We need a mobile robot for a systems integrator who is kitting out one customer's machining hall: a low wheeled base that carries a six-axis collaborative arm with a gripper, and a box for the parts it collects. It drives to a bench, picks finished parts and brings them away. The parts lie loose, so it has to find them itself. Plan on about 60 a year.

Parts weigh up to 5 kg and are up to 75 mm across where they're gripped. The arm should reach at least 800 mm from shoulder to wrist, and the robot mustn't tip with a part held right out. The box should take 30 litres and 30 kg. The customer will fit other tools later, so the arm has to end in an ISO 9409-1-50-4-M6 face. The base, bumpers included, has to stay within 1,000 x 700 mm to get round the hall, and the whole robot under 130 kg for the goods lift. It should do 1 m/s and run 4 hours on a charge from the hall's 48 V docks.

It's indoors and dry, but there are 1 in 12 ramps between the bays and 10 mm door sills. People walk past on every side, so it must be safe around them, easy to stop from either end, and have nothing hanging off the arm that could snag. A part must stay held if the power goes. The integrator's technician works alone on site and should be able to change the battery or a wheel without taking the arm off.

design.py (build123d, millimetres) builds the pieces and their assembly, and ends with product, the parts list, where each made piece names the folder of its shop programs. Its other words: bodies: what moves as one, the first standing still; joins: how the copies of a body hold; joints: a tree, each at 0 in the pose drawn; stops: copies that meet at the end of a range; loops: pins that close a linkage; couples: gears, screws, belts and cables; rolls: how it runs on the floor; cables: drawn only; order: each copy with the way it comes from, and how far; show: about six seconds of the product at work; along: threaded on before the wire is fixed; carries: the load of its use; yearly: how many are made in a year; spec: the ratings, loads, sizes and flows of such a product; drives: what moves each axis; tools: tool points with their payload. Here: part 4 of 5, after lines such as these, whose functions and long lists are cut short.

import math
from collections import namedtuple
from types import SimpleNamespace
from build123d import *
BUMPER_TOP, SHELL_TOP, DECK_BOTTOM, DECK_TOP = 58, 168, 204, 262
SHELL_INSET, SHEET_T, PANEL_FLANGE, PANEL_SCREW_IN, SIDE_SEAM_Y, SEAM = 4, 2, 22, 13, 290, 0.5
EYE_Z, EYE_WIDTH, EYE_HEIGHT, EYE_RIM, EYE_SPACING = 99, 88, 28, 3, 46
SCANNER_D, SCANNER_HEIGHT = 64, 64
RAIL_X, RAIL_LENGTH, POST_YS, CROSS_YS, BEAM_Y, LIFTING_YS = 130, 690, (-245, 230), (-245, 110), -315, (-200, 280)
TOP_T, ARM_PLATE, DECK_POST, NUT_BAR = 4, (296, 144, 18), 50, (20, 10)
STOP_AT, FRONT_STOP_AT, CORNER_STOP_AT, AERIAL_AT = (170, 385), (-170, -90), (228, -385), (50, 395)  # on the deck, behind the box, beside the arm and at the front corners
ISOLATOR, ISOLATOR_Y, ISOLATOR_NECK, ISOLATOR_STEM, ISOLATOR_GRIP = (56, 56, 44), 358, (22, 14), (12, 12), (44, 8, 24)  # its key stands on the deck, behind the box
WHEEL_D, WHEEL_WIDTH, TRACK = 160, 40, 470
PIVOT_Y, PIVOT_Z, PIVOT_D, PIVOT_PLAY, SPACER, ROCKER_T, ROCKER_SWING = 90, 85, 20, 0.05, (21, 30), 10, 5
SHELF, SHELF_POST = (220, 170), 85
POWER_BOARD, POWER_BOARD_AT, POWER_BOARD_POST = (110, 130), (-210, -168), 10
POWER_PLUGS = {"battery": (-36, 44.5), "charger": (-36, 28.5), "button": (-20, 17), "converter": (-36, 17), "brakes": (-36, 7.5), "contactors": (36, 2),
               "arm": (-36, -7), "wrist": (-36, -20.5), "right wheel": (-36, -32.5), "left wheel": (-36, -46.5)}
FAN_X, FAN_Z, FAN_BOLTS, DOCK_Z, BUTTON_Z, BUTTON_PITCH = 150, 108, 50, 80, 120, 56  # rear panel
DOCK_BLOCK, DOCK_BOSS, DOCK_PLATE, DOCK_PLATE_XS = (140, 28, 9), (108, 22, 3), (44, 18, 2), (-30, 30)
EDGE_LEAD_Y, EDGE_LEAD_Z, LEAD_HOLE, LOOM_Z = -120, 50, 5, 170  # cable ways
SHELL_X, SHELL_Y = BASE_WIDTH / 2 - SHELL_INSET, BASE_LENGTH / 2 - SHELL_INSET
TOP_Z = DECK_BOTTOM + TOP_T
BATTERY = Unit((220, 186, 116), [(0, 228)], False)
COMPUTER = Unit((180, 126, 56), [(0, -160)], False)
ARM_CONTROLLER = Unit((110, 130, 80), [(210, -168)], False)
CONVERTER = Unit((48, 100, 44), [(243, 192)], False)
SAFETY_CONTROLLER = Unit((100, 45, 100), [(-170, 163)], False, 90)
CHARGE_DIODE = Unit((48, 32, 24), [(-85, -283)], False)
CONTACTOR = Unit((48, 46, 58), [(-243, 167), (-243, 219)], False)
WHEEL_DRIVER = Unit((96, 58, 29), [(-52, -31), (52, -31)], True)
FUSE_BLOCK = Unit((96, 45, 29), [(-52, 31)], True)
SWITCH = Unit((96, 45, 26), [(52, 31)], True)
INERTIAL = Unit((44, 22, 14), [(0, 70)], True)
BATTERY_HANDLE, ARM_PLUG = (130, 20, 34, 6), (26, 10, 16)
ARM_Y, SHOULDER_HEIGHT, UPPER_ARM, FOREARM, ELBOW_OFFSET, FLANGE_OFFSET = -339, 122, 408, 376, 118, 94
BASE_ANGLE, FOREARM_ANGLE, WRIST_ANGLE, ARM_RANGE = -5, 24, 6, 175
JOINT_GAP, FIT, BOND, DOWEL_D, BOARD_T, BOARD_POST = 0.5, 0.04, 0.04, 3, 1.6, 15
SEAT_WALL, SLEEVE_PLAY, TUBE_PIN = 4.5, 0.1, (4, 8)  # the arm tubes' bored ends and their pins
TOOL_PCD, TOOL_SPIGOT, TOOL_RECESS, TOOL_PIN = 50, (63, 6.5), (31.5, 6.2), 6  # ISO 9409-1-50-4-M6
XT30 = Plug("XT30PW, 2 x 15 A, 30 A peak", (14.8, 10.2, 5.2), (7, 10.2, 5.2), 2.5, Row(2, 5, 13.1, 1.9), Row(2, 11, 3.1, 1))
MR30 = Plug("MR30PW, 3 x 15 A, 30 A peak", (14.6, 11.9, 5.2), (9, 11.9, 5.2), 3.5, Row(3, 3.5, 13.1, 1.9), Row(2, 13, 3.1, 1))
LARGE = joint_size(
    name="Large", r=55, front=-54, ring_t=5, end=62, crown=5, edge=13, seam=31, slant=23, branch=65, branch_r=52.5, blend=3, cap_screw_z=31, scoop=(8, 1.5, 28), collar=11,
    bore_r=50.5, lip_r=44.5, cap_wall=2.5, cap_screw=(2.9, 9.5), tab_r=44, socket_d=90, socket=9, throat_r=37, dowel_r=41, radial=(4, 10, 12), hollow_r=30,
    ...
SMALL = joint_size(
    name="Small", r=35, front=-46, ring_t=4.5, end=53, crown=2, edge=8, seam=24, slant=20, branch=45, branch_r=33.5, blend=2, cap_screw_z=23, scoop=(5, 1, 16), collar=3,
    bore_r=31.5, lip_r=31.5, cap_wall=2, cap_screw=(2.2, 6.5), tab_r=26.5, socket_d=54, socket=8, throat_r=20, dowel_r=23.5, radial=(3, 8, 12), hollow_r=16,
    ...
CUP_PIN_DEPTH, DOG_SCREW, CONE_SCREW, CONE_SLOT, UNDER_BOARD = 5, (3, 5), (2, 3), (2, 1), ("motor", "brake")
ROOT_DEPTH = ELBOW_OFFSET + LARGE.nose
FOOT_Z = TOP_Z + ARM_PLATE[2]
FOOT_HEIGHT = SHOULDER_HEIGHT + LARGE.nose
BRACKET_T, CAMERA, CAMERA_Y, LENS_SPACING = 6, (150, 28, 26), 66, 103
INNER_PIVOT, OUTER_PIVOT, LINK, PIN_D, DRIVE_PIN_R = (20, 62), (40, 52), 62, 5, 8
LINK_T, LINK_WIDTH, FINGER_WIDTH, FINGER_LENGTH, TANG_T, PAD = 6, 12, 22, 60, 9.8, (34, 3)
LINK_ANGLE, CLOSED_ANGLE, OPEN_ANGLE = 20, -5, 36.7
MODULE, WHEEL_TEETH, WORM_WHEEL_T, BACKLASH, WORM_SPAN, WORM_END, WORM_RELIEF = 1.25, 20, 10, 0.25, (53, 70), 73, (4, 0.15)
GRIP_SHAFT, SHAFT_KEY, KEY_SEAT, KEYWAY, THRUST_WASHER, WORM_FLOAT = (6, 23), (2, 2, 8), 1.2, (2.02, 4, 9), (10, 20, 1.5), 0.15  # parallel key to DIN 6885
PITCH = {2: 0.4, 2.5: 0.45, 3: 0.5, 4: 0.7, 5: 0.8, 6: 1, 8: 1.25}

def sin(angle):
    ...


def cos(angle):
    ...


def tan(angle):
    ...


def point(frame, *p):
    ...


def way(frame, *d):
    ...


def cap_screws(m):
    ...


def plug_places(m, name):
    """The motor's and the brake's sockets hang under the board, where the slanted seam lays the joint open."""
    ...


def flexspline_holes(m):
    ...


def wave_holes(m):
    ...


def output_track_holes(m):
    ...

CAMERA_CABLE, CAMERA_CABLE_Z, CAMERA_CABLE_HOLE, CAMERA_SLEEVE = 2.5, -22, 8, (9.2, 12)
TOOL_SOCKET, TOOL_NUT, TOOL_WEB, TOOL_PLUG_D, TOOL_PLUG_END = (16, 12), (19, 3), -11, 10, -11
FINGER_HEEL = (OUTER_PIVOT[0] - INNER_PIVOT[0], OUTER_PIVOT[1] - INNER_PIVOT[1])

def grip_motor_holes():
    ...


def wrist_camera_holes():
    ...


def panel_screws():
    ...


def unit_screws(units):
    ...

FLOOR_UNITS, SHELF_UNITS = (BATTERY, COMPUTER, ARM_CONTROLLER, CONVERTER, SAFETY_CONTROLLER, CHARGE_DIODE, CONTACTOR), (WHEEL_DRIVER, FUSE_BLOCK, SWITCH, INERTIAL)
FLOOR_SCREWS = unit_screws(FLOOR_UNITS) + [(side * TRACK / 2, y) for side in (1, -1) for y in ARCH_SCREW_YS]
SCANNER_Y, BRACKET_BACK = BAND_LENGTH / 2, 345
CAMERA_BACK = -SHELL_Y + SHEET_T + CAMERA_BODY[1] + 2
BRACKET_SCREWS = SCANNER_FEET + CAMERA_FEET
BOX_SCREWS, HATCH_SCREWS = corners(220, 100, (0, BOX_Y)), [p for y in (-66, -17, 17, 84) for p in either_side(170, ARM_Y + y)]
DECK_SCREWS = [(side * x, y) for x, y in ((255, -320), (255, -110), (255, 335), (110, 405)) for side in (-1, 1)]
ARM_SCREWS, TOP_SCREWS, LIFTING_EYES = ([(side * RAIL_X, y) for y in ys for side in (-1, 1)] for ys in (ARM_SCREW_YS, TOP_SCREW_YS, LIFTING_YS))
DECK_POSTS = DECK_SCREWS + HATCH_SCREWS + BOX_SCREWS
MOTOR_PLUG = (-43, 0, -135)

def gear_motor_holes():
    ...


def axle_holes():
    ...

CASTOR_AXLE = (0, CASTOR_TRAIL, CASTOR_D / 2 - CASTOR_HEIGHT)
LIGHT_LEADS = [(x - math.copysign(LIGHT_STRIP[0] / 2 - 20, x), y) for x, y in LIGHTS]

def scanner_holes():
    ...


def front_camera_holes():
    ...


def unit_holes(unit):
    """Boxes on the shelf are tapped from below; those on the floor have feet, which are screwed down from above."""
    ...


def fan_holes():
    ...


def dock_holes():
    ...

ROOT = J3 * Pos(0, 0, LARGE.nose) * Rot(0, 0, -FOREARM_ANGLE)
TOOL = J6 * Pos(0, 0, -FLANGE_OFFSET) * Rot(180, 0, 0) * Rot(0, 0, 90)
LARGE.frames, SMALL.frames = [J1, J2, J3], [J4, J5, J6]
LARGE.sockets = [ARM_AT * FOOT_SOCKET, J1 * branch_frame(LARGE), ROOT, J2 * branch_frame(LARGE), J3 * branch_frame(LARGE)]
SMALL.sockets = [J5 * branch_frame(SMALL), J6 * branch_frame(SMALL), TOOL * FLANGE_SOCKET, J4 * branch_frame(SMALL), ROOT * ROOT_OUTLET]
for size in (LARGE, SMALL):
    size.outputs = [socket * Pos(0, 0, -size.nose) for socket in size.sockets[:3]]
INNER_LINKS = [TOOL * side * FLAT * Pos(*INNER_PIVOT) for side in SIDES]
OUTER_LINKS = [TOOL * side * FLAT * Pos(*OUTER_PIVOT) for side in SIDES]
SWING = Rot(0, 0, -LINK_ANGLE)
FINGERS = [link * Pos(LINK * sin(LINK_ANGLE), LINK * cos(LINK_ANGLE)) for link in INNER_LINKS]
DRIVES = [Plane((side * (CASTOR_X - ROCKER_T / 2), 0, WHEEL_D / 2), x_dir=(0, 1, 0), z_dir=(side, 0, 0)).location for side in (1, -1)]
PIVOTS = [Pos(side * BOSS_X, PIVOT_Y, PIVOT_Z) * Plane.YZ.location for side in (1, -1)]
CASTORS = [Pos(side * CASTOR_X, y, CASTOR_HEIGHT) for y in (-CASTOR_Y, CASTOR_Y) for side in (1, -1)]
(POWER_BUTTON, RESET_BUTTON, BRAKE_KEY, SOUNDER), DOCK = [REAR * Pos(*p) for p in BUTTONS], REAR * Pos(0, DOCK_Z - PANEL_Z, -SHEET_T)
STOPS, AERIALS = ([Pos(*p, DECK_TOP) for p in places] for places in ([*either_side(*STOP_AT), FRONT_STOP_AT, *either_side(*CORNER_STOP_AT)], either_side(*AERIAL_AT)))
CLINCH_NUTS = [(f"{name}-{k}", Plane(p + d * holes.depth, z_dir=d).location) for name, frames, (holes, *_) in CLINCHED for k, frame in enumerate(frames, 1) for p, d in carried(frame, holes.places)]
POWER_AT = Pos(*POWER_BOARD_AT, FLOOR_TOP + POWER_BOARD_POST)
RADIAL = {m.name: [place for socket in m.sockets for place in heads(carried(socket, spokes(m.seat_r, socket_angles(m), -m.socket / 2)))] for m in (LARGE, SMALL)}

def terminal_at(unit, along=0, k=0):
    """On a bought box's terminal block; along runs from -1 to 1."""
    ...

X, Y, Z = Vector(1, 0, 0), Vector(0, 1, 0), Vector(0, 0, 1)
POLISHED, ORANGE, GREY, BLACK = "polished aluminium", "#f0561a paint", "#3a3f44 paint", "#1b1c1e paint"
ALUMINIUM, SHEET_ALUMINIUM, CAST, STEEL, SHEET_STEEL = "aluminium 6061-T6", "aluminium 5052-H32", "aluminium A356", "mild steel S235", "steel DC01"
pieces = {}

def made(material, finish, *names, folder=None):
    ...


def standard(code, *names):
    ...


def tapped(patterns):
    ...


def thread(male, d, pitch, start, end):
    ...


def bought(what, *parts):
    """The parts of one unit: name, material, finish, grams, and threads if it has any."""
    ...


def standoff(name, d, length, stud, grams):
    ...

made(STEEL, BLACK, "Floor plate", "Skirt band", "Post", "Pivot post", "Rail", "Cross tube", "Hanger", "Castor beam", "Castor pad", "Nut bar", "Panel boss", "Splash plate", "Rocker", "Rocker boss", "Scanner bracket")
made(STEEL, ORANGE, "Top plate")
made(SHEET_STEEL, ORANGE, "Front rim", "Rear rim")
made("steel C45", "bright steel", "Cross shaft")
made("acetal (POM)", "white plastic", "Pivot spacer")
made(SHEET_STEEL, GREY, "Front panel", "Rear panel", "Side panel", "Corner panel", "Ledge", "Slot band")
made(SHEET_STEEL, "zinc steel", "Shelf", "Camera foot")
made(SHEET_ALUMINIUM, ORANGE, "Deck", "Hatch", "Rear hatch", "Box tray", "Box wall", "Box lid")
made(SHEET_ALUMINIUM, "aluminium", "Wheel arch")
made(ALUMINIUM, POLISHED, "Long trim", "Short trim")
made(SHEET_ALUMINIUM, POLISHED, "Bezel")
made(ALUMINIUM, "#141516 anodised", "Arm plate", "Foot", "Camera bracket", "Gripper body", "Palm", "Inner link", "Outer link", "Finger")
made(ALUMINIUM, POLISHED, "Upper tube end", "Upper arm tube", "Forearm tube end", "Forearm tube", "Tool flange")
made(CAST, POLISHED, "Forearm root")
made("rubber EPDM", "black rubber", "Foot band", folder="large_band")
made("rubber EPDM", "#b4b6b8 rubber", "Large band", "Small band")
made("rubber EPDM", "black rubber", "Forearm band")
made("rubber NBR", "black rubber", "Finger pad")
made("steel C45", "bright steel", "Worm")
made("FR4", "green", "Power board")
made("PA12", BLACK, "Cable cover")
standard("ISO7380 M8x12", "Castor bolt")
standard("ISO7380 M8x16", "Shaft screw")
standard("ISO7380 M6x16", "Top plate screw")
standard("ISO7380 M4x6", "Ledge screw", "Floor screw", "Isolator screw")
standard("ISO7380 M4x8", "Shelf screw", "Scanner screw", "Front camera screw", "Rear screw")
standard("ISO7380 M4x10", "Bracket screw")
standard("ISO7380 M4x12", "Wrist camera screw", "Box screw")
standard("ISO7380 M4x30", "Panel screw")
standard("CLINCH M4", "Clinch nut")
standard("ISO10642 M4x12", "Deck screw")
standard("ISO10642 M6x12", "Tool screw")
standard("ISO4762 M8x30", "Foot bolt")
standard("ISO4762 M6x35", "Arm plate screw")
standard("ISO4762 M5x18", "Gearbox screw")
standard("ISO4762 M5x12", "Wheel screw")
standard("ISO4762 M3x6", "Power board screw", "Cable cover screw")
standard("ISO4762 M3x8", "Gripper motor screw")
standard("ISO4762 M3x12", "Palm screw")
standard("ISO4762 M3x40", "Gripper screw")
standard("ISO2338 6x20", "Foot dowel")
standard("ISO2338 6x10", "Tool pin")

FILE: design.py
standard("ISO2338 5x36", "Pivot pin")
standard("ISO2338 5x22", "Finger pin")
standard("ISO2338 3x20", "Drive pin")
standard("ISO2338 3x8", "Gripper dowel")
standard("ISO2338 3x14", "Body dowel")
standoff("Shelf post", 4, SHELF_POST, 6, 26)
standoff("Power board post", 3, POWER_BOARD_POST, 6, 2)
standoff("Deck post", 4, DECK_POST, 6, 21)
bought("rubber cable sleeve 3.6 x 5.2 x 4.5", ("Lead sleeve", "rubber CR", "black rubber", 0.1))
bought("keyed six-pole socket for a 16 mm hole with keyway, 60 V 8 A", ("Tool socket", "pbt, glass-filled", "black plastic", 4, thread(True, TOOL_SOCKET[0], 1, -TOOL_RECESS[1], -TOOL_RECESS[1] - TOOL_SOCKET[1])),
       ("Tool socket nut", "brass", "nickel", 2.5, thread(False, TOOL_SOCKET[0], 1, 0, TOOL_NUT[1])))
# At the motor's rated 1.6 N m each wheel takes 5.5 N m, or 90 N at its finger: 320 MPa on the flanks by DIN 3996, where this bronze bears 520
bought("throated worm wheel, module 1.25, 20 teeth, for a one-start worm of 15 mm, centrifugally cast CuSn12Ni, bored and drilled to order", ("Worm wheel", "phosphor bronze", "bronze", 41))
bought("slit rubber cable seal 2.5 x 9.2 x 12", ("Camera cable sleeve", "rubber CR", "black rubber", 1))
bought("large washer 8.4 x 30 x 1.5", ("Shaft washer", "steel", "zinc steel", 8))
bought("large washer 5.3 x 25 x 1.5", ("Wheel washer", "steel", "zinc steel", 5))
bought("parallel key 5 x 5 x 20", ("Wheel key", "steel C45", "bright steel", 4))
bought("parallel key {} x {} x {}".format(*SHAFT_KEY), ("Worm key", "steel C45", "bright steel", 0.25))
bought("composite thrust washer {} x {} x {}".format(*THRUST_WASHER), ("Worm thrust washer", "steel, bronze and PTFE", "bronze", 2.6))
bought("flanged composite bush 20 x 23 x 16.5, flange 30", ("Rocker bush", "steel, bronze and PTFE", "bronze", 15))
bought("flanged composite bush 6 x 8 x 8, flange 12", ("Worm bush", "steel, bronze and PTFE", "bronze", 2))
bought("low swivel castor 100 high, plate 77 x 67, polyurethane wheel 75 x 25, 75 kg", ("Castor plate", "zinc steel", "zinc steel", 153), ("Castor fork", "zinc steel", "zinc steel", 194), ("Castor wheel", "polyurethane", "dark grey plastic", 87))
bought("servo gear motor 48 V 400 W, planetary gearbox 15 to 1, 17 N m, with encoder and 24 V 7 W spring brake", ("Wheel motor", "aluminium and steel", "dark grey paint", 3300, tapped(gear_motor_holes())), ("Wheel axle", "alloy steel", "bright steel", 100, tapped(axle_holes())))
bought("polyurethane drive wheel 160 x 40, keyed bore 14, 300 kg", ("Wheel centre", "cast iron", "grey steel", 1500), ("Tyre", "polyurethane", "dark grey rubber", 225))
bought("lithium battery pack 48 V 30 Ah, 60 A, with protection board, fuse, thermistor, main switch and handle", ("Battery", "lithium cells in a steel case", "#24508c paint", 9200))
bought("two-pole battery isolator 60 V DC 63 A, base-mounted, with a key that comes out when it is off", ("Isolator", "pa6", "black plastic", 170), ("Isolator key", "pa6", "red plastic", 12))
bought("fanless computer 24 V 45 W with WLAN, CAN and a coaxial camera input", ("Computer", "aluminium", "aluminium", 1600))
bought("six-axis motion controller 24 V 25 W with CAN, 48 V soft start, brake chopper and a keyed plug for the arm", ("Arm controller", "aluminium", "dark grey paint", 1300), ("Arm plug", "pa6", "grey plastic", 12))
bought("DC converter 48 V to 24 V, 10 A", ("Converter", "aluminium", "aluminium", 420))
bought("fuse block 24 V, ten ways of 5 A with return terminals", ("Fuse block", "pa6", "grey plastic", 150, tapped(unit_holes(FUSE_BLOCK))))
bought("ideal diode module 60 V 20 A", ("Charging diode", "aluminium", "black paint", 60))
bought("DC contactor 48 V 50 A, coil 24 V, with mirror contact", ("Contactor", "pa6", "black plastic", 220))
bought("servo drive 48 V, 12 A, 25 A peak, separate 24 V supply for logic and brake, CAN, two-channel safe torque off, safe brake output with release input, encoder output", ("Wheel driver", "aluminium", "black paint", 280, tapped(unit_holes(WHEEL_DRIVER))))
bought("programmable safety controller 24 V with Ethernet: 20 safe inputs, two for switching edges and two for encoders, 12 safe outputs, 10 signal outputs 0.5 A and a two-channel relay output 48 V 2 A", ("Safety controller", "pa6", "yellow plastic", 380))
bought("gigabit switch 24 V, five ports", ("Network switch", "steel", "grey paint", 200, tapped(unit_holes(SWITCH))))
bought("inertial unit 5 V, six axes", ("Inertial unit", "aluminium", "red paint", 30, tapped(unit_holes(INERTIAL))))
bought("laser scanner 24 V 4 W, 20 m, Ethernet, safety outputs and inputs that choose its field", ("Scanner", "aluminium", "aluminium", 190, tapped(scanner_holes())), ("Scanner hood", "pc", "#101826 plastic", 60))
bought("stereo depth camera 5 V 2 W, USB, 100 x 28", ("Front camera", "aluminium and glass", "#2c3034 plastic", 95, tapped(front_camera_holes())), ("Front lens", "glass", "chrome", 0.3))
bought("stereo depth camera 12 V 2.5 W, power and pictures on one coaxial cable, 150 x 28", ("Wrist camera", "aluminium", "aluminium", 150, tapped(wrist_camera_holes())), ("Wrist lens", "glass", "chrome", 0.2))
bought("axial fan 60 x 60 x 25, 24 V, 38 m3/h, with threaded inserts", ("Fan", "pbt, glass-filled", "black plastic", 64, tapped(fan_holes())))
bought("short-bodied mushroom stop button for a 22 mm hole, twist release, two break contacts 24 V 3 A", ("Stop button", "pa6", "yellow plastic", 42, thread(True, 22, 1.5, 0, -13)), ("Stop head", "pa6", "red plastic", 14), ("Stop nut", "pa6", "grey plastic", 4, thread(False, 22, 1.5, 0, 6)))
bought("flush latching on-off button for a 19 mm hole, 60 V 5 A", ("Power button", "stainless steel", "stainless steel", 20, thread(True, 19, 1, 0, -13)), ("Power button nut", "brass", "nickel", 3, thread(False, 19, 1, 0, 3)))
bought("flush push button for a 19 mm hole, blue, 24 V 2 A", ("Reset button", "stainless steel", "stainless steel", 18, thread(True, 19, 1, 0, -13)), ("Reset button nut", "brass", "nickel", 3, thread(False, 19, 1, 0, 3)))
bought("hold-to-run key switch for a 19 mm hole, spring return to the middle from both sides, two contacts each way, 24 V 1 A",
       ("Brake release", "stainless steel", "stainless steel", 35, thread(True, 19, 1, 0, -13)), ("Brake release nut", "brass", "nickel", 3, thread(False, 19, 1, 0, 3)))
bought("flush piezo sounder for a 19 mm hole, 24 V 20 mA, 85 dB at 1 m", ("Sounder", "stainless steel", "stainless steel", 18, thread(True, 19, 1, 0, -13)), ("Sounder nut", "brass", "nickel", 3, thread(False, 19, 1, 0, 3)))
bought("WLAN stub aerial with bulkhead socket", ("Aerial", "tpe", "black plastic", 8, thread(True, 6, 0.75, 0, -13)), ("Aerial nut", "brass", "brass", 0.5, thread(False, 6, 0.75, 0, 2)))
bought("two-pole charging contact block 60 V 20 A", ("Charging block", "pa6", "black plastic", 45, tapped(dock_holes())), ("Charging plate", "copper", "copper", 16))
bought("self-adhesive safety switching edge 25 high, bent to shape", ("Safety edge", "rubber EPDM", "black rubber", 330))
bought("self-adhesive RGB LED strip 24 V 3 W, with a four-core lead", ("Light strip", "silicone", "#1e5adc plastic", 5))
bought("flat brushless gear motor 48 V 25 W, 110 rpm, 1.6 N m, with keyed shaft, encoder, built-in CAN driver and rear plug", ("Gripper motor", "steel", "grey steel", 170, tapped(grip_motor_holes())), ("Gripper motor shaft", "steel", "bright steel", 5))
for m, gear, motor, brake, grams in (
        (LARGE, "25, 120 to 1, 87 N m, peak 217", "70 x 18, bore 40, 1.25 N m, 11 A, 3000 rpm", 1.3, (210, 84, 126, 161, 113, 113, 173, 127, 115, 18)),
        (SMALL, "14, 100 to 1, 10 N m, peak 36", "50 x 8, bore 26, 0.25 N m, 3.4 A, 5000 rpm", 0.35, (45, 18, 27, 52, 30, 33, 70, 50, 58, 9))):
    n, ball = m.name, "{} x {} x {}".format(*m.ball)
    made(CAST, POLISHED, f"{n} housing")
    made("PA12", ORANGE, f"{n} cap")
    made("foam", "#b4b6b8 rubber", f"{n} cap gasket")  # closed-cell EPDM
    made(ALUMINIUM, POLISHED, f"{n} bearing ring")
    made(ALUMINIUM, "aluminium", f"{n} motor can", f"{n} rear flange")
    made("steel C45", "bright steel", f"{n} output flange", f"{n} motor shaft")
    made("stainless steel 304", "stainless steel", f"{n} cup washer", f"{n} cable tube")
    made("FR4", "green", f"{n} drive board")
    for name, (d, length, *_) in (("ring", m.ring_screw), ("cup", m.cup_screw), ("spline", m.spline_screw), ("radial", m.radial), ("brake", (m.post_m, 10)), ("board", (m.post_m, 6))):
        standard(f"ISO4762 M{d}x{length}", f"{n} {name} screw")
    standard("TAPPING {}x{}".format(*m.cap_screw), f"{n} cap screw")
    bought("dog point set screw M{} x {}, ISO 4028".format(*DOG_SCREW), (f"{n} set screw", "alloy steel", "blackened steel", 0.2, thread(True, DOG_SCREW[0], PITCH[DOG_SCREW[0]], 0, 1 - DOG_SCREW[1])))
    bought("cone point set screw M{} x {}, ISO 4027".format(*CONE_SCREW), (f"{n} encoder screw", "alloy steel", "blackened steel", 0.05, thread(True, CONE_SCREW[0], PITCH[CONE_SCREW[0]], 0, 0.75 - CONE_SCREW[1])))
    standard("ISO2338 {}x{}".format(*TUBE_PIN), f"{n} tube pin")
    standard("ISO2338 3x8", f"{n} dowel")
    bought("hardened dowel pin {} m6 x {}, steel, ISO 8734".format(*m.cup_pin), (f"{n} cup pin", "hardened steel", "ground steel", round(0.006 * m.cup_pin[0] ** 2 * m.cup_pin[1], 1)))
    standoff(f"{n} board post", m.post_m, BOARD_POST, 8, 2.5)
    bought(f"strain wave reducer, high-torque hollow cup component set {gear}, with tapped boss", (f"{n} circular spline", "cast iron", "grey steel", grams[0]),
           (f"{n} flexspline", "alloy steel", "bright steel", grams[1], tapped(flexspline_holes(m))), (f"{n} wave generator", "bearing steel", "bright steel", grams[2], tapped(wave_holes(m))))
    bought(f"frameless torque motor {motor}, 48 V", (f"{n} stator", "laminated silicon steel", "steel", grams[3]), (f"{n} windings", "copper, potted", "copper", grams[4]), (f"{n} rotor", "steel ring with neodymium magnets", "nickel", grams[5]))
    bought("crossed roller bearing {} x {} x {}, split outer ring".format(*m.crb), (f"{n} roller bearing outer", "bearing steel", "ground steel", grams[6]), (f"{n} roller bearing inner", "bearing steel", "ground steel", grams[7]))
    bought(f"thin section ball bearing {ball}, sealed", (f"{n} ball bearing outer", "bearing steel", "ground steel", m.ball[0] // 2), (f"{n} ball bearing inner", "bearing steel", "ground steel", m.ball[0] // 4))
    bought(f"slim hollow spring-applied brake {brake} N m, 48 V 6 W", (f"{n} brake", "steel", "blackened steel", grams[8]), (f"{n} brake disc", "steel with friction lining", "brown", grams[9]))
    for name, size in (("seal", m.seal), ("tube seal", m.tube_seal)):
        bought("rotary lip seal {} x {} x {}".format(*size), (f"{n} {name}", "rubber NBR", "black rubber", round(size[0] / 14, 1)))
    bought(f"two-track magnet ring for an absolute encoder, bore {m.track_bore}", (f"{n} motor encoder ring", "steel with magnetic track", "black", m.ball[0] // 3))
    bought(f"two-track magnet ring for an absolute encoder, bore {m.tube_d}", (f"{n} output encoder ring", "steel with magnetic track", "black", m.tube_d // 2, tapped(output_track_holes(m))))
    bought("absolute encoder read head 3.3 V, 16 bit", (f"{n} motor read head", "epoxy", "black plastic", 0.3))
    bought("absolute encoder read head 3.3 V, 19 bit", (f"{n} output read head", "epoxy", "black plastic", 0.3))
    for name, (kind, *_) in m.plugs.items():
        bought(f"keyed right-angle board socket with its plug, {kind.what}", (f"{n} {name} plug", "pa6", "yellow plastic" if kind in (XT30, MR30) else "black plastic", kind.grams))


def named(name, *numbers):
    return [f"{name}-{k}" for k in numbers]


def batch(name, count, k=0):
    """The k-th set of that many copies."""
    return named(name, *range(k * count + 1, (k + 1) * count + 1))


def put(what, direction=None, travel=40):
    what = [what] if isinstance(what, str) else what
    return {"put": what, "from": direction, "travel": travel} if direction else {"put": what}


def group(name, *steps):
    return {"group": name, "steps": list(steps)}


def pose(*angles):
    return {f"J{k}": angle for k, angle in enumerate(angles, 1)}


def hinge(name, on, moves, frame, **more):
    return {"name": name, "type": "hinge", "on": on, "moves": moves, "at": frame.position, "axis": way(frame, 0, 0, 1), **more}


bodies = {name: [] for name in ("base", "shoulder", "upper arm", "forearm", "wrist one", "wrist two", "tool")}
joins, joints, couples, drives, stops, loops, order, cables = [], [], [], [], [], [], [], []


def join(how, first, *others):
    joins.extend([first, other, how] for other in others)


# ---- Joint modules: size, number in that size, the housing's body, the output's body, angle in the pose from the middle of the range, torques, speed
# The reducers set the ratings: 87 N m takes 0.97 N m from the large motor and 10 N m takes 0.15 from the small one.
# Load chart, which the arm controller keeps to. Without a time limit: 2 kg in the fingers in any pose, 2.6 kg to 0.8 m from J2 in any attitude, 5 kg to 0.65 m with the tool down.
# Beyond that 5 kg are a passing load, counted into each joint's mean torque: stretched level they put 118 N m on J2 and 16 on J4, under the peaks, and at rest there the brakes
# (156 and 35 N m at the joint) take over from the motors.
# Only the two tyres hold the base against J1: at worst, with 5 kg stretched forward and the box empty, they carry 235 to 324 N and bear 33 to 46 N m. The controller speeds J1 up and brakes it with 22 N m
# at most, which is 31 at the tyres, and keeps the arm's angular momentum under 10 N m s: 150 degrees a second to 3.8 kg m2, 54 at that stretch. J1 so stops within 0.46 s, before its brake closes
# It also keeps the upper arm from swinging level over the stop buttons, whose heads stand 2 mm higher than its tube's underside would pass
AXES = {"J1": (LARGE, 0, "shoulder", "base", BASE_ANGLE, 87, 200, 150), "J2": (LARGE, 1, "upper arm", "shoulder", 0, 87, 200, 150), "J3": (LARGE, 2, "upper arm", "forearm", 180 - FOREARM_ANGLE, 87, 200, 150),
        "J4": (SMALL, 0, "forearm", "wrist one", 180 - FOREARM_ANGLE, 10, 34, 180), "J5": (SMALL, 1, "wrist one", "wrist two", 90 - WRIST_ANGLE, 10, 34, 180), "J6": (SMALL, 2, "wrist two", "tool", 0, 10, 34, 180)}
cap_steps = {"Large": [], "Small": []}  # the caps go on last, over the plugged harness
for axis, (m, k, case, output, posed, rated, peak, speed) in AXES.items():
    frame, up = m.frames[k], way(m.frames[k], 0, 0, 1)
    one = lambda name: f"{m.name} {name}-{k + 1}"
    some = lambda name, count: batch(f"{m.name} {name}", count, k)
    outer_rings, inner_rings, set_screws = some("ball bearing outer", 2), some("ball bearing inner", 2), some("set screw", 2)
    on_board = [one("output read head"), *[copy for name in ("bus", "signal") for copy in some(f"{name} plug", len(m.plugs[name]) - 1)]]
    under_board, pins = [*map(one, ("motor read head", "motor plug", "brake plug"))], some("cup pin", 2)
    bodies[case] += [*map(one, ("housing", "cap", "cap gasket", "bearing ring", "seal", "roller bearing outer", "circular spline", "motor can", "stator", "windings", "rear flange", "brake", "drive board")), *on_board, *under_board,
                     *some("cap screw", 2), *some("ring screw", m.ring_screw[2]), *some("spline screw", m.spline_screw[2]), *outer_rings, *some("brake screw", 3), *some("board post", 4), *some("board screw", 4)]
    bodies[output] += [*map(one, ("roller bearing inner", "output flange", "cup washer", "flexspline", "cable tube", "output encoder ring", "encoder screw")), *some("cup screw", m.cup_screw[2]), *pins]
    bodies[f"{axis} rotor"] = [*map(one, ("motor shaft", "rotor", "wave generator", "brake disc", "motor encoder ring", "tube seal")), *inner_rings, *set_screws]
    carries_case = axis in ("J1", "J2")
    joints += [hinge(axis, *((output, case) if carries_case else (case, output)), frame * Pos(0, 0, m.front), range=[-ARM_RANGE - posed, ARM_RANGE - posed]), hinge(f"{axis} motor", case, f"{axis} rotor", frame * Pos(0, 0, m.stack_z))]
    couples.append({"follows": f"{axis} motor", "drive": axis, "ratio": m.ratio if carries_case else -m.ratio, "between": [one("wave generator"), one("flexspline")], "unit": True})
    drives.append({"joint": axis, "by": [one("stator"), one("rotor")], "rated": rated, "peak": peak, "speed": speed, "brake": True})
    join("glue", one("motor can"), one("stator"))
    join("glue", one("motor shaft"), *map(one, ("rotor", "wave generator", "motor encoder ring")))
    join("glue", one("output flange"), one("roller bearing inner"))
    join("glue", one("housing"), one("cap gasket"))
    join("press", one("output flange"), one("cable tube"), *pins)
    join("press", one("motor shaft"), *inner_rings, one("tube seal"))
    join("press", one("bearing ring"), one("seal"))
    join("solder", one("drive board"), *on_board, *under_board)
    order += [
        group(f"{axis} shaft", put(one("motor shaft")), put(one("rotor"), up, 50), put(one("tube seal"), -up, 10)),
        group(f"{axis} board", put(one("drive board")), put(under_board, -up, 10), put(on_board, up, 10)),
        group(f"{axis} motor", put(one("motor can")), put([outer_rings[0], inner_rings[0]], up, 50), put([one("stator"), one("windings")], up, 40), put(f"@{axis} shaft", up, 60), put([outer_rings[1], inner_rings[1]], up, 25),
              put(one("rear flange"), up, 25), put([one("brake"), one("brake disc")], up, 20), put(some("brake screw", 3), up, 20), put(some("board post", 4), up, 25), put(one("motor encoder ring"), up, 10),
              put(f"@{axis} board", up, 10), put(some("board screw", 4), up, 15), put(one("wave generator"), -up, 25), put(set_screws[0], way(frame, 1, 0, 0), 30), put(set_screws[1], way(frame, 0, 1, 0), 30)),
        # The cup goes into the circular spline first; the wave generator is then turned into it, in plain sight, with the brake lifted by a bench supply
        group(f"{axis} gear", put(one("circular spline")), put(one("flexspline"), -up, 15), put(f"@{axis} motor", up, 30)),
        group(f"{axis} ring", put(one("bearing ring")), put(one("seal"), up, 10)),
        # Pins and dowel are pressed into the bare flange, which lies on the anvil, so that no bearing takes the force
        group(f"{axis} flange", put(one("output flange")), put(pins, up, 15), put(one("dowel"), -up, 10)),
        group(f"{axis} output", put(f"@{axis} flange"), put(f"@{axis} ring", up, 25), put([one("roller bearing outer"), one("roller bearing inner")], up, 20), put(one("cable tube"), up, 25),
              put(one("cup washer"), up, 100)),
        group(axis, put(one("housing")), put(f"@{axis} gear", up, 110), put(some("spline screw", m.spline_screw[2]), -up, 60), put(f"@{axis} output", -up, 120), put(some("cup screw", m.cup_screw[2]), -up, 40),
              put(some("ring screw", m.ring_screw[2]), -up, 25), put(one("output encoder ring"), up, 25), put(one("encoder screw"), way(m.outputs[k], cos(m.cone_angle), sin(m.cone_angle), 0), 10), put(one("cap gasket"), up, 70))]
    cap_steps[m.name] += [put(one("cap"), up, 45), *[put(screw, -way(frame, *d), 20) for screw, (_, d) in zip(some("cap screw", 2), cap_screws(m))]]

# ---- Sockets: the body that each belongs to, the spigot in it, and its band
SOCKETS = {"Large": [("base", "Large output flange-1", "Foot band-1"), ("shoulder", "Large output flange-2", "Large band-1"), ("forearm", "Large output flange-3", "Large band-2"),
                     ("upper arm", "Upper tube end-1", "Large band-3"), ("upper arm", "Upper tube end-2", "Large band-4")],
           "Small": [("wrist one", "Small output flange-1", "Small band-1"), ("wrist two", "Small output flange-2", "Small band-2"), ("tool", "Small output flange-3", "Small band-3"),
                     ("forearm", "Forearm tube end-1", "Small band-4"), ("forearm", "Forearm tube end-2", "Forearm band-1")]}
for m in (LARGE, SMALL):
    for k, (body, spigot, band) in enumerate(SOCKETS[m.name]):
        bodies[body] += [*batch(f"{m.name} radial screw", m.radial[2], k), f"{m.name} dowel-{k + 1}", band]
        join("press", spigot, f"{m.name} dowel-{k + 1}")


def socket_steps(m, k, what, sense):
    """A spigot goes into socket k (or the socket over the spigot), then the radial screws, then the band, which waits beside its land, is slid over them; listed as opened"""
    count = m.radial[2]
    return [put(what, way(m.sockets[k], 0, 0, sense), 25), *[put(screw, way(place, 0, 0, 1), 15) for screw, place in zip(batch(f"{m.name} radial screw", count, k), RADIAL[m.name][k * count:])],
            {"put": [SOCKETS[m.name][k][2]], "in_place": "opened"}]


for m, tube, end, body in ((LARGE, "Upper arm tube-1", "Upper tube end", "upper arm"), (SMALL, "Forearm tube-1", "Forearm tube end", "forearm")):
    pins = batch(f"{m.name} tube pin", 2)
    bodies[body] += [tube, *batch(end, 2), *pins]
    join("glue", tube, *batch(end, 2))
    join("press", tube, *pins)
    order.append(group(tube[:-2], put(tube), *[put(name, way(m.sockets[3 + k], 0, 0, -1), 35) for k in (0, 1) for name in (f"{end}-{k + 1}", f"{m.name} dowel-{k + 4}")],
                       put(pins, way(m.sockets[3], cos(m.pin_angle), sin(m.pin_angle), 0), 15)))
bodies["forearm"].append("Forearm root-1")

# ---- Gripper
FORWARD, TOOL_UP = way(TOOL, 0, 0, 1), way(TOOL, 0, 1, 0)
bodies["tool"] += ["Tool flange-1", "Tool pin-1", "Camera bracket-1", "Wrist camera-1", "Gripper body-1", "Gripper motor-1", "Palm-1", "Worm bush-1", "Worm thrust washer-1", "Cable cover-1", *batch("Cable cover screw", 2), "Tool socket-1", "Tool socket nut-1",
                   *batch("Camera cable sleeve", 2), *batch("Wrist lens", 2), *batch("Wrist camera screw", 2), *batch("Gripper dowel", 2), *batch("Body dowel", 2),
                   *[copy for name in ("Tool screw", "Gripper screw", "Gripper motor screw", "Palm screw", "Pivot pin") for copy in batch(name, 4)]]
bodies["worm"] = ["Worm-1", "Gripper motor shaft-1", "Worm key-1"]
join("press", "Palm-1", "Worm bush-1", *batch("Pivot pin", 4), *batch("Gripper dowel", 2))
join("press", "Camera bracket-1", "Tool pin-1", "Camera cable sleeve-2", *batch("Body dowel", 2))
join("press", "Tool flange-1", "Camera cable sleeve-1")
SHUT, WIDE = (LINK_ANGLE - CLOSED_ANGLE) * WHEEL_TEETH, (LINK_ANGLE - OPEN_ANGLE) * WHEEL_TEETH
joints.append(hinge("grip", "tool", "worm", TOOL * Pos(0, 0, INNER_PIVOT[1]), range=[WIDE, SHUT]))
drives.append({"joint": "grip", "by": ["Gripper motor-1", "Gripper motor shaft-1"], "rated": 1.6, "peak": 1.9, "speed": 660})
finger_steps = []
for k, side in enumerate(("right", "left")):
    links, pins, across, along = batch("Inner link", 2, k), batch("Finger pin", 2, k), way(INNER_LINKS[k], 0, 0, 1), way(INNER_LINKS[k], 1, 0, 0)
    wheel, drive_pin, outer, finger, pad = (f"{name}-{k + 1}" for name in ("Worm wheel", "Drive pin", "Outer link", "Finger", "Finger pad"))
    bodies.update({f"{side} inner link": [wheel, drive_pin, *links], f"{side} outer link": [outer], f"{side} finger": [finger, pad, *pins]})
    join("press", drive_pin, wheel, *links)
    join("press", finger, *pins)
    join("glue", finger, pad)
    joints += [hinge(f"{side} knuckle", "tool", f"{side} inner link", INNER_LINKS[k]), hinge(f"{side} outer knuckle", "tool", f"{side} outer link", OUTER_LINKS[k]), hinge(f"{side} fingertip", f"{side} inner link", f"{side} finger", FINGERS[k])]
    loops.append({"between": [f"{side} finger", f"{side} outer link"], "at": point(FINGERS[k], *FINGER_HEEL, 0), "axis": across})
    couples.append({"follows": f"{side} knuckle", "drive": "grip", "ratio": 1 / WHEEL_TEETH, "between": [wheel, "Worm-1"]})
    order.append(group(f"{side} finger", put(wheel), put(links[0], across, 10), put(links[1], -across, 10), put(drive_pin, across, 25), put(finger, FORWARD, 30), put(pins[0], across, 25),
                       put(outer, -way(INNER_LINKS[k] * SWING, 0, 1, 0), 30), put(pins[1], across, 25), put(pad, -along, 10)))
    finger_steps += [put(f"@{side} finger", along, 45), put(named("Pivot pin", k + 1, k + 3), TOOL_UP, 40)]
order += [
    group("camera bracket", put("Camera bracket-1"), put(["Tool pin-1", "Camera cable sleeve-2"], -FORWARD, 15), put(batch("Body dowel", 2), FORWARD, 15)),
    group("palm", put("Palm-1"), put("Worm bush-1", -FORWARD, 45), put(batch("Gripper dowel", 2), -FORWARD, 15)),
    group("gripper", put("Gripper body-1"), put(["Gripper motor-1", "Gripper motor shaft-1"], -FORWARD, 50), put(batch("Gripper motor screw", 4), FORWARD, 15), put("Worm thrust washer-1", FORWARD, 15),
          put("Worm key-1", way(TOOL, 1, 0, 0), 10), put("Worm-1", FORWARD, 15), put("@palm", FORWARD, 45), put(batch("Palm screw", 4), -FORWARD, 50), *finger_steps),
    group("tool flange", put("Tool flange-1"), put("Tool socket-1", FORWARD, 25), put("Tool socket nut-1", -FORWARD, 40)),
    group("wrist", put("Forearm root-1"), *socket_steps(SMALL, 4, "@Forearm tube", 1), *socket_steps(SMALL, 3, "@J4", -1), *socket_steps(SMALL, 0, "@J5", -1), *socket_steps(SMALL, 1, "@J6", -1),
          *socket_steps(SMALL, 2, "@tool flange", -1), *cap_steps["Small"]),
    group("shoulder", put("@J1"), *socket_steps(LARGE, 1, "@J2", 1))]

# ---- Running gear
FRAME = ["Floor plate-1", *batch("Skirt band", 2), *batch("Post", 4), *batch("Pivot post", 2), *batch("Rail", 2), *batch("Cross tube", 2), *batch("Hanger", 2), "Castor beam-1", *batch("Castor pad", 2)]
BOSSES = batch("Panel boss", len(panel_screws()))
join("weld", "Floor plate-1", *FRAME[1:9], *BOSSES, *batch("Splash plate", 2))
join("weld", "Castor beam-1", *batch("Hanger", 2), *batch("Castor pad", 2))
for k, side in enumerate(("right", "left")):
    out = X * (1 - 2 * k)
    rocker, boss, motor, axle, key, centre, tyre, washer, screw = (f"{name}-{k + 1}" for name in ("Rocker", "Rocker boss", "Wheel motor", "Wheel axle", "Wheel key", "Wheel centre", "Tyre", "Wheel washer", "Wheel screw"))
    bushes = batch("Rocker bush", 2, k)
    bodies[f"{side} rocker"] = [rocker, boss, motor, f"Castor pad-{k + 3}", f"Castor plate-{k + 3}", *bushes, *batch("Gearbox screw", 4, k), *batch("Castor bolt", 4, k + 2)]
    bodies[f"{side} wheel"] = [axle, key, centre, tyre, washer, screw]
    join("weld", f"Rail-{k + 1}", *named("Post", k + 1, k + 3), f"Pivot post-{k + 1}", f"Hanger-{k + 1}", f"Nut bar-{k + 1}", *batch("Cross tube", 2))
    join("weld", rocker, boss, f"Castor pad-{k + 3}")
    join("press", boss, *bushes)
    joints += [hinge(f"{side} rocker", "base", f"{side} rocker", PIVOTS[k], range=[-ROCKER_SWING, ROCKER_SWING], holds_by="load"),  # the floor under wheel and castor sets it
               hinge(f"{side} wheel", f"{side} rocker", f"{side} wheel", Pos(out * TRACK / 2 + Z * WHEEL_D / 2) * Rot(0, 90, 0))]
    stops += [{"joint": f"{side} rocker", "at": angle, "between": [rocker, "Floor plate-1"]} for angle in (-ROCKER_SWING, ROCKER_SWING)]
    drives.append({"joint": f"{side} wheel", "by": [motor, axle], "rated": 17, "peak": 30, "speed": 860, "brake": True})
    order += [group(f"{side} rocker", put(rocker), put(boss, out, 50), put(f"Castor pad-{k + 3}", -Z, 10)),
              group(f"{side} drive", put(f"@{side} rocker"), put(bushes[0], X, 20), put(bushes[1], -X, 20), put([motor, axle], -out, 55), put(batch("Gearbox screw", 4, k), out, 25), put(key, way(DRIVES[k], 0, 1, 0), 10),
                    put([centre, tyre], out, 35), put(washer, out, 25), put(screw, out, 30))]
castor_steps = []
for k, frame in enumerate(CASTORS, 1):
    bodies.update({f"castor fork {k}": [f"Castor fork-{k}"], f"castor wheel {k}": [f"Castor wheel-{k}"]})
    joints += [hinge(f"castor swivel {k}", ("base", "base", "right rocker", "left rocker")[k - 1], f"castor fork {k}", frame), hinge(f"castor wheel {k}", f"castor fork {k}", f"castor wheel {k}", frame * Pos(CASTOR_AXLE) * Rot(0, 90, 0))]
    castor_steps += [put([f"Castor {name}-{k}" for name in ("plate", "fork", "wheel")], -Z, 80), put(batch("Castor bolt", 4, k - 1), -Z, 90)]


# ---- Shell, deck and box
def clinched(sheet):
    """A piece of sheet, and the nuts that are pressed into it."""
    nuts = {f"Clinch nut-{k}": way(place, 0, 0, 1) for k, (host, place) in enumerate(CLINCH_NUTS, 1) if host == sheet}
    join("press", sheet, *nuts)
    return [put(sheet), *[put(nut, direction, 5) for nut, direction in nuts.items()]]

join("weld", "Ledge-1", *batch("Slot band", 4))
join("press", "Ledge-1", *named("Lead sleeve", 3, 4, 5))
join("weld", "Top plate-1", "Front rim-1", "Rear rim-1")
for k in (1, 2):
    join("weld", f"Box wall-{k}", "Box tray-1", "Box lid-1")
    join("glue", f"Box wall-{k}", f"Long trim-{k}")
    join("glue", f"Skirt band-{k}", f"Safety edge-{k}")
    join("press", f"Skirt band-{k}", f"Lead sleeve-{k}")
join("glue", "Box tray-1", *batch("Short trim", 2))
join("glue", "Front panel-1", "Bezel-1")
join("press", "Charging block-1", *batch("Charging plate", 2))
join("press", "Arm plate-1", *batch("Foot dowel", 2))
join("glue", "Ledge-1", *batch("Light strip", 3))
order += [
    group("frame", put(FRAME[0]), put(FRAME[1], -Y), put(FRAME[2], Y), put(FRAME[3:9], Z), put(FRAME[9:11], Z), put(FRAME[11:13], Z), put(FRAME[13:15], -Y), put(FRAME[15], -Y), put(FRAME[16:], -Z, 80),
          put(batch("Nut bar", 2), -Y, RAIL_LENGTH + 10), put([*BOSSES, *batch("Splash plate", 2)], Z)),
    group("shelf", put("Shelf-1"), put([*batch("Wheel driver", 2), "Fuse block-1", "Network switch-1", "Inertial unit-1"], Z), put(named("Shelf screw", *range(5, 5 + len(unit_screws(SHELF_UNITS)))), -Z)),
    *[group(f"scanner {k}", *clinched(f"Scanner bracket-{k}"), put([f"Scanner-{k}", f"Scanner hood-{k}"], Z), put(batch("Scanner screw", 2, k - 1), -Z, 20)) for k in (1, 2)],
    group("front camera", *clinched("Camera foot-1"), put(["Front camera-1", *batch("Front lens", 2)], -Y), put(batch("Front camera screw", 2), Y)),
    group("front panel", *clinched("Front panel-1"), put("Bezel-1", -Y)),
    *[group(panel.lower(), *clinched(panel)) for panel in batch("Side panel", 2) + batch("Corner panel", 4)],
    group("rear panel", *clinched("Rear panel-1"), put(batch("Fan", 2), -Y), put(["Charging block-1", *batch("Charging plate", 2)], -Y), put(batch("Rear screw", 6), Y),
          put(["Power button-1", "Reset button-1", "Brake release-1", "Sounder-1"], Y), put(["Power button nut-1", "Reset button nut-1", "Brake release nut-1", "Sounder nut-1"], -Y, 60)),
    group("ledge", put("Ledge-1"), *[put(band, Z) for band in batch("Slot band", 4)]),
    group("top", put("Top plate-1"), put("Front rim-1", -Y), put("Rear rim-1", Y)),
    group("deck", put("Deck-1"), *[put([f"Stop button-{k}", f"Stop head-{k}"], Z, 60) for k in range(1, len(STOPS) + 1)], put(batch("Aerial", 2), Z), put([*batch("Stop nut", len(STOPS)), *batch("Aerial nut", 2)], -Z, 60)),
    group("box", put("Box tray-1"), put("Box wall-1", -Y), put("Box wall-2", Y), put("Box lid-1", Z), put("Short trim-1", X), put("Short trim-2", -X), put("Long trim-1", -Y), put("Long trim-2", Y)),
    put("@frame"),
    *[{"put": [f"@{side} drive"], "path": [Z * 60, X * way_out * 330]} for side, way_out in (("right", 1), ("left", -1))],
    put(batch("Pivot spacer", 2), Z, 140), put("Cross shaft-1", X, 560), *[{"put": [f"Shaft washer-{k}"], "path": [X * side * 2, Z * 140]} for k, side in ((1, 1), (2, -1))],
    put("Shaft screw-1", X, 90), put("Shaft screw-2", -X, 90), *castor_steps,
    put(["Battery-1", "Computer-1", "Converter-1", "Safety controller-1", "Charging diode-1", *batch("Contactor", 2), *batch("Wheel arch", 2), *batch("Shelf post", 4), *batch("Power board post", 4)], Z, 180),
    put(["Arm controller-1", "Arm plug-1"], Z, 180), put(batch("Floor screw", len(FLOOR_SCREWS)), Z, 180),
    put(["@shelf"], Z, 100), put(batch("Shelf screw", 4), Z, 100), put("Power board-1", Z, 170), put(batch("Power board screw", 4), Z, 170),
    put("@front camera", Z, 180), put("@scanner 1", Z, 180), put("@scanner 2", Z, 180), put(batch("Bracket screw", len(BRACKET_SCREWS)), -Z, 20),
    *[put(f"@corner panel-{k}", Z, 180) for k in range(1, 5)], put(batch("Panel screw", 8), -Z, 32), put("@ledge", Z, 50), put(batch("Ledge screw", 8), Z, 50),
    put("@front panel", -Y), put("@rear panel", Y), put("@side panel-1", X), put("@side panel-2", -X), put(batch("Panel screw", 8, 1), -Z, 32), put(batch("Ledge screw", 8, 1), Z, 50),
    put("Lead sleeve-1", X, 10), put("Lead sleeve-2", -X, 10), put(named("Lead sleeve", 3, 4, 5), Z, 10), put(batch("Light strip", 3), Z, 50), put("Safety edge-1", -Y, 450), put("Safety edge-2", Y, 450),
    put("@top", Z), put(batch("Top plate screw", len(TOP_SCREWS)), Z), put("Arm plate-1", Z, 70), put(batch("Arm plate screw", len(ARM_SCREWS)), Z), put(batch("Foot dowel", 2), Z), put("Foot-1", Z, 70), put(batch("Foot bolt", 4), Z, 70),
    put("Isolator-1", Z, 70), put(batch("Isolator screw", 2), Z, 70), put(batch("Deck post", len(DECK_POSTS)), Z, 70), {"put": ["Hatch-1"], "path": [Z * 2, Y * -100]}, {"put": ["Rear hatch-1"], "path": [Z * 6, Y * 100]}, put(batch("Deck screw", len(HATCH_SCREWS), 1), Z),
    *socket_steps(LARGE, 0, "@shoulder", 1), *socket_steps(LARGE, 3, "@Upper arm tube", 1), *socket_steps(LARGE, 4, "@J3", -1), *socket_steps(LARGE, 2, "@wrist", -1), *cap_steps["Large"],
    put("Camera cable sleeve-1", TOOL_UP, 15), put("@camera bracket", FORWARD), put(batch("Tool screw", 4), FORWARD), put("@gripper", FORWARD), put(batch("Gripper screw", 4), FORWARD, 150),
    put(["Wrist camera-1", *batch("Wrist lens", 2)], FORWARD), put(batch("Wrist camera screw", 2), -FORWARD, 20),
    put("Cable cover-1", TOOL_UP, 45), put(batch("Cable cover screw", 2), -FORWARD, 20),
    {"put": ["@deck"], "path": [Z * 55, Y * 480]}, put(batch("Deck screw", len(DECK_SCREWS)), Z), put("@box", Z), put(batch("Box screw", 4), Z, 290), put("Isolator key-1", Z, 20)]

# ---- Cables
# A cable of several cores, a twisted pair or leads in a glass-fibre sleeve are drawn as one, without ties, plugs in the base, service loops or the braid that guards the harness
# in the cable tubes. Each finished lead is threaded, plug first, as its joint goes on; only the Micro-Fit's housing, which no small tube passes, is clicked over its crimped contacts afterwards.
# The small boards' soldered tails are staked with silicone. The wiring has no steps in the order
BEND, LEADS = 3.3, ((0.9, "red"), (-0.9, "black"))
# The arm's harness, side by side: diameter, colour, the joints at whose boards it is plugged (it passes the others unbroken), and its pin's place in the plug, in pitches from the middle
Core = namedtuple("Core", "d colour plugged pin")
SHOULDER_AXES, WRIST_AXES = list(AXES)[:3], list(AXES)[3:]
HARNESS = {"signal": Core(2.2, "grey", list(AXES), 0), "camera": Core(CAMERA_CABLE, "black", [], 0), "wrist plus": Core(SMALL.core, "red", WRIST_AXES, -0.5), "wrist minus": Core(SMALL.core, "black", WRIST_AXES, 0.5),
           "minus": Core(LARGE.core, "black", SHOULDER_AXES, -0.5), "plus": Core(LARGE.core, "red", SHOULDER_AXES, 0.5)}


def on(body, frame, *points):
    return [(body, point(frame, *p)) for p in points]


def cable(d, colour, route):
    """A cable along the corners of its route, each rounded to BEND diameters."""
    ways = [(b - a).normalized() for (_, a), (_, b) in zip(route, route[1:])]
    through = [[*route[0], ways[0]]]
    for (body, corner), before, after in zip(route[1:-1], ways, ways[1:]):
        run = BEND * d * tan(before.get_angle(after) / 2)
        through += [[body, corner - before * run, before], [body, corner + after * run, after]] if run > 0.5 else [[body, corner, before]]
    cables.append({"d": d, "finish": f"{colour} rubber", "through": [*through, [*route[-1], ways[-1]]]})


def lane(m, name):
    """Where a core lies across a joint; the shoulder's pair doesn't go on into the wrist."""
    widths = {other: core.d + 0.1 for other, core in HARNESS.items() if m is LARGE or core.plugged != SHOULDER_AXES}
    return sum(list(widths.values())[:list(widths).index(name)]) + (widths[name] - sum(widths.values())) / 2


def from_plug(m, name, d, pin=0, k=0, run=BEND):
    """Where a core leaves a board's plug, and the corner that many diameters on."""
    kind, place = m.plugs[name][0], plug_places(m, name)[k]
    return [tuple(point(place, kind.plug[0] + ahead, pin * kind.pins.pitch, max(kind.socket[2] / 2, d / 2 + 0.2))) for ahead in (-0.3, run * d + 0.5)]


def through_joint(axis, name):
    """A core's two ways from over a joint's board, the one toward the foot first: down the cable tube, and past the motor into the branch."""
    (m, number, case), core = AXES[axis][:3], HARNESS[name]
    y, over, plug = lane(m, name), min(m.tube_top + 6, m.end - m.cap_wall - 2.7), "bus" if core.pin else "signal"
    past_board, past_can = m.board_flat + 6, (m.can_r + m.branch - m.socket) / 2
    step = m.rear_top + 4 + m.can_r - past_board
    tube, branch = [(0, y, over), (0, y, m.tube_top - 15)], [(past_board, y, step), (past_can, y, step - 1.3 * (past_can - past_board)), (past_can, y, 0), (m.pitch + m.tube_z + 10, y, 0)]
    if axis not in core.plugged:
        branch = [(past_board / 2, y, over), (past_board, y, over - 2.4), *branch]
    else:
        branch = [*from_plug(m, plug, core.d, core.pin, run=BEND + 1.2 * (core.pin < 0)), *branch]
        if plug in m.tails:
            hole = m.tails[plug][0], m.tails[plug][1] + core.pin * m.plugs[plug][0].pins.pitch
            tube = [(*hole, m.board_z + BOARD_T), (*hole, over), *tube]
        else:
            start, corner = from_plug(m, plug, core.d, core.pin, 1, 3.2 if core.pin else 1.5)
            over_hub = Vector(0, y, over) + Vector(corner[0], corner[1] - y).normalized() * (m.tube_d / 2 + 4)
            tube = [start, corner, tuple(over_hub), *tube]
    ways = [on(case, m.frames[number], *corners) for corners in (tube, branch)]
    return ways if axis in ("J1", "J2") else ways[::-1]


def terminal(unit, along=0, k=0):
    return [tuple(terminal_at(unit, along, k).position)]


def power_plug(name, across=0, along=0):
    x, y = POWER_PLUGS[name]
    return [tuple(point(POWER_AT, x + across, y + along, BOARD_T))]


def round_battery(x, y, z):
    """From behind the battery, outside the rail, over the rear castor and up to the loom, so that the battery lifts out."""
    return [(x, y, z), (x, y - 45, z), (x, y - 110, LOOM_Z)]


def from_button(frame, depth, shift=0):
    x, y, z = point(frame, shift, 0, -depth)
    run = 372 + shift
    return [(x, y, z), (x, run, z), (-108, run, z), (-108, run, 148), *round_battery(shift - 168, run, 148)]


def from_deck(x, *start):
    """Under the deck to a window of the top plate."""
    return [*start, (x, 200, start[-1][2])]


def from_isolator(k):
    """From one of its four terminals over the top plate to a window."""
    x, y, z = -182 - 8 * k, ISOLATOR_Y - 20 + 8 * k, TOP_Z + 8
    return from_deck(x, (-ISOLATOR[0] / 2, y, z), (x, y, z))


def loom(d, colour, start, end, far="base", along=None, across=None):
    """Up from one terminal to the loom under the frame's rails, along and across it, and down to the other.
    It runs along at the start's x and across at the end's y, unless a wheel arch or the battery asks for another x (along) or y (across)."""
    (x0, y0, z0), (x1, y1, _) = start[-1], end[-1]
    turns = [(along, y0), (along, y1)] if along else [(x0, across), (x1, across)] if across else [(x0, y1)] * (min(abs(x1 - x0), abs(y1 - y0)) > 2 * BEND * d)
    level = [(x, y, LOOM_Z) for x, y in [(x0, y0)] * (z0 != LOOM_Z) + turns + [(x1, y1)]]
    cable(d, colour, on("base", Location(), *start, *level, *end[:0:-1]) + on(far, Location(), end[0]))


for name, core in HARNESS.items():
    shift, camera = lane(LARGE, name), name == "camera"
    x, y, z = terminal(COMPUTER, 0.2)[0] if camera else point(terminal_at(ARM_CONTROLLER), shift, 0, ARM_PLUG[2] - 0.6)
    turn = [] if camera else [(x, -290 + shift, LOOM_Z), (100, -290 + shift, LOOM_Z)]
    route = on("base", Location(), (x, y, z), (x, y, LOOM_Z), *turn, (0, ARM_Y + 17 + shift, LOOM_Z), (0, ARM_Y + 17 + shift, TOP_Z + 7), (0, ARM_Y + shift, FOOT_Z + 30), (0, ARM_Y + shift, FOOT_Z + FOOT_HEIGHT))
    for axis in SHOULDER_AXES if core.plugged == SHOULDER_AXES else AXES:
        inward, outward = through_joint(axis, name)
        if axis == "J4":
            route += on("forearm", ROOT, (0, lane(SMALL, name), -20), (0, lane(SMALL, name), -ROOT_DEPTH))
        route += inward[::-1]
        if axis in core.plugged:
            cable(core.d, core.colour, route)
            route = []
        route += outward
    if core.plugged != SHOULDER_AXES:
        y = lane(SMALL, name)
        to_camera = [(0, y, CAMERA_CABLE_Z), (0, CAMERA_Y, CAMERA_CABLE_Z), (0, CAMERA_Y, BRACKET_T)]
        cable(core.d, core.colour, route + on("tool", TOOL, (0, y, -40), *(to_camera if camera else [(0, y, -TOOL_RECESS[1] - TOOL_SOCKET[1])])))
for m, number, case, *_ in AXES.values():
    for pin in (-1, 0, 1):
        in_slot = [tuple(point(Rot(0, 0, m.lead_angle), m.lead_r, pin * (m.phase_core + 0.1), z)) for z in (m.rear_top + 0.5, m.stack_z + m.stack + m.winding - 0.5)]
        cable(m.phase_core, "orange", on(case, m.frames[number], *from_plug(m, "motor", m.phase_core, pin * math.copysign(1, -m.lead_angle), run=BEND + 0.2), *in_slot))
    cable(1.6, "blue", on(case, m.frames[number], *from_plug(m, "brake", 1.6), (m.brake_r * cos(m.brake_lead_angle), m.brake_r * sin(m.brake_lead_angle), m.rear_top + 7)))

loom(5, "black", terminal(BATTERY, -1), power_plug("battery", -3.6))
loom(5, "red", from_isolator(2), terminal(BATTERY, -0.8))
loom(5, "red", from_isolator(3), power_plug("battery", 3.6))
loom(5, "red", power_plug("contactors", along=3.6), terminal(CONTACTOR, 0.6))
loom(5, "red", terminal(CONTACTOR, -0.6), terminal(CONTACTOR, -0.6, 1))
loom(5, "red", power_plug("contactors", along=-3.6), terminal(CONTACTOR, 0.6, 1))
loom(6, "black", [tuple(point(DOCK, 0, 0, -DOCK_BLOCK[2])), (0, 378, DOCK_Z), (-60, 378, DOCK_Z), (-60, 378, 146), *round_battery(-164, 378, 146)], from_isolator(0))
loom(6, "black", from_isolator(1), terminal(CHARGE_DIODE, 0.7))
loom(6, "black", terminal(CHARGE_DIODE, -0.7), power_plug("charger"))
loom(3, "grey", from_button(POWER_BUTTON, 22), power_plug("button"))
loom(4, "black", terminal(CONVERTER, -0.7), power_plug("converter"), along=165)
loom(6, "black", terminal(ARM_CONTROLLER, -1), power_plug("arm"))
loom(4, "black", terminal(ARM_CONTROLLER, -0.8), power_plug("wrist"))
loom(4, "black", terminal(CONVERTER, 0.7), terminal(FUSE_BLOCK, 1), along=172)
for along, end in ((-0.2, terminal(COMPUTER, -1)), (0.6, terminal(SWITCH, -1)), (0.8, terminal(ARM_CONTROLLER, 1))):
    loom(3, "black", terminal(FUSE_BLOCK, along), end)
for k, (x, y) in enumerate(LIGHT_LEADS):
    onward = [(x, -305, 150)] if y < 0 else round_battery(math.copysign(160, x), y, 150)
    loom(3, "white", [(x, y, SHELL_TOP), (x, y, 150), *onward], terminal(SAFETY_CONTROLLER, (-0.22, 0.17, 0.47)[k]), across=116 if x > 0 else None)
for along, end in ((0.5, terminal(SWITCH, -0.6)), (0.35, terminal(INERTIAL))):
    loom(3, "blue", terminal(COMPUTER, along), end)
loom(3, "blue", terminal(SWITCH, 1), terminal(ARM_CONTROLLER, -0.6))
loom(3, "black", [(0, CAMERA_BACK, EYE_Z), (0, CAMERA_BACK + 30, EYE_Z), (-50, CAMERA_BACK + 30, EYE_Z), (-50, -295, EYE_Z)], terminal(COMPUTER, -0.4))
for along, colour, end in ((-1, "black", terminal(FUSE_BLOCK, -0.4)), (-0.9, "blue", terminal(SWITCH, 0.6)), (-0.8, "black", power_plug("brakes")), (-0.7, "yellow", terminal(ARM_CONTROLLER, 0.8))):
    loom(3, colour, terminal(SAFETY_CONTROLLER, along), end)
for shift, colour in LEADS:
    loom(1.6, "yellow", from_button(RESET_BUTTON, 22, shift), terminal(SAFETY_CONTROLLER, 1 + shift / 30))
    loom(1.6, colour, from_button(SOUNDER, 30, shift), terminal(SAFETY_CONTROLLER, 0.62 + shift / 30))
loom(3, "yellow", from_button(BRAKE_KEY, 35), terminal(SAFETY_CONTROLLER, 0.77))
loom(3, "yellow", [(FRONT_STOP_AT[0], FRONT_STOP_AT[1] + run, TOP_Z + 20) for run in (10, 45)], terminal(SAFETY_CONTROLLER, -0.6))
for side, along, across in ((1, -0.37, 116), (-1, -0.52, None)):
    (x, y), z = CORNER_STOP_AT, TOP_Z + 20
    loom(3, "yellow", [(side * x, y + 10, z), (side * x, -290, z), (side * 170, -190, z)], terminal(SAFETY_CONTROLLER, along), across=across)
for k, (side, name) in enumerate(((1, "right"), (-1, "left"))):
    driver, motor, before_battery = 1 - k, point(DRIVES[k], *MOTOR_PLUG), None if k else 116
    skin = lambda u: math.sqrt(SCANNER_D ** 2 / 4 - u ** 2)
    scanner = lambda u: [(-skin(u), SCANNER_Y + u, 150), *round_battery(-154 - u / 3, SCANNER_Y + u, 150)] if k else [(u, skin(u) - SCANNER_Y, 150), (u, -288, 150)]
    loom(5, "black", terminal(WHEEL_DRIVER, -side, driver), power_plug(f"{name} wheel"))
    loom(3, "black", terminal(FUSE_BLOCK, -0.6 if k else 0.4), terminal(WHEEL_DRIVER, -0.5 * side, driver))
    loom(5, "orange", terminal(WHEEL_DRIVER, 0, driver), [tuple(motor), (motor.X, -SHELF[1] / 2 - 6, motor.Z)], f"{name} rocker")
    loom(3, "grey", terminal(COMPUTER, 0.7 * side), terminal(WHEEL_DRIVER, side, driver))
    loom(4, "yellow", terminal(SAFETY_CONTROLLER, -0.3 - 0.15 * k), terminal(WHEEL_DRIVER, 0.7 * side, driver))
    loom(3, "black", scanner(-10), terminal(FUSE_BLOCK, -0.8 if k else 0.2))
    loom(3, "yellow", *((scanner(0), terminal(SAFETY_CONTROLLER, 0.85)) if k else (terminal(SAFETY_CONTROLLER, -0.15), scanner(0))))
    loom(3, "blue", scanner(10), terminal(SWITCH, 0.2 * k))
    loom(3, "yellow", from_deck(side * STOP_AT[0], (side * STOP_AT[0], STOP_AT[1] - 10, TOP_Z + 20)), terminal(SAFETY_CONTROLLER, 0.1 * k), across=before_battery)
    loom(3, "yellow", terminal(SAFETY_CONTROLLER, 0.55 + 0.15 * k), terminal(CONTACTOR, 0, k))
    for shift, colour in LEADS:
        edge = [(side * x, side * EDGE_LEAD_Y + shift, z) for x, z in ((SHELL_X + 2.5, EDGE_LEAD_Z), (SHELL_X - 26, EDGE_LEAD_Z), (SHELL_X - 26, 146), (185, 146))]
        loom(1.6, "yellow", edge, terminal(SAFETY_CONTROLLER, 0.25 + 0.15 * k + shift / 30), across=before_battery)
        fan = [(side * (FAN_X + 27) + shift, SHELL_Y - depth, z) for depth, z in ((SHEET_T + 25, FAN_Z + 20), (40, FAN_Z + 20), (40, 146), (94, 146))]
        loom(1.6, colour, fan, terminal(FUSE_BLOCK, -k + shift / 30))
    (x, y), z = AERIAL_AT, TOP_Z + 24
    loom(2, "black", from_deck(side * 165, *[(side * u, v, w) for u, v, w in ((x, y, DECK_TOP - 15), (x, y, z), (x, y - 40, z), (165, y - 40, z))]), terminal(COMPUTER, 0.85 * side))

product = {
    "name": "Mobile manipulator with a six-axis 5 kg collaborative arm",
    "yearly": 60,
    "pieces": pieces,
    "bodies": bodies,
    "joins": joins,
    "joints": joints,
    "stops": stops,
    "loops": loops,
    "couples": couples,
    "drives": drives,
    "tools": [{"on": "Palm-1", "at": point(TOOL, 0, 0, INNER_PIVOT[1] + LINK * cos(LINK_ANGLE) + FINGER_LENGTH - 1 - PAD[0] / 2), "payload_kg": 5}],  # between the pads
    "rolls": {"along": [0, -1, 0], "wheels": [["right wheel", "Tyre-1"], ["left wheel", "Tyre-2"], *[[f"castor wheel {k}", f"Castor wheel-{k}"] for k in range(1, 5)]]},
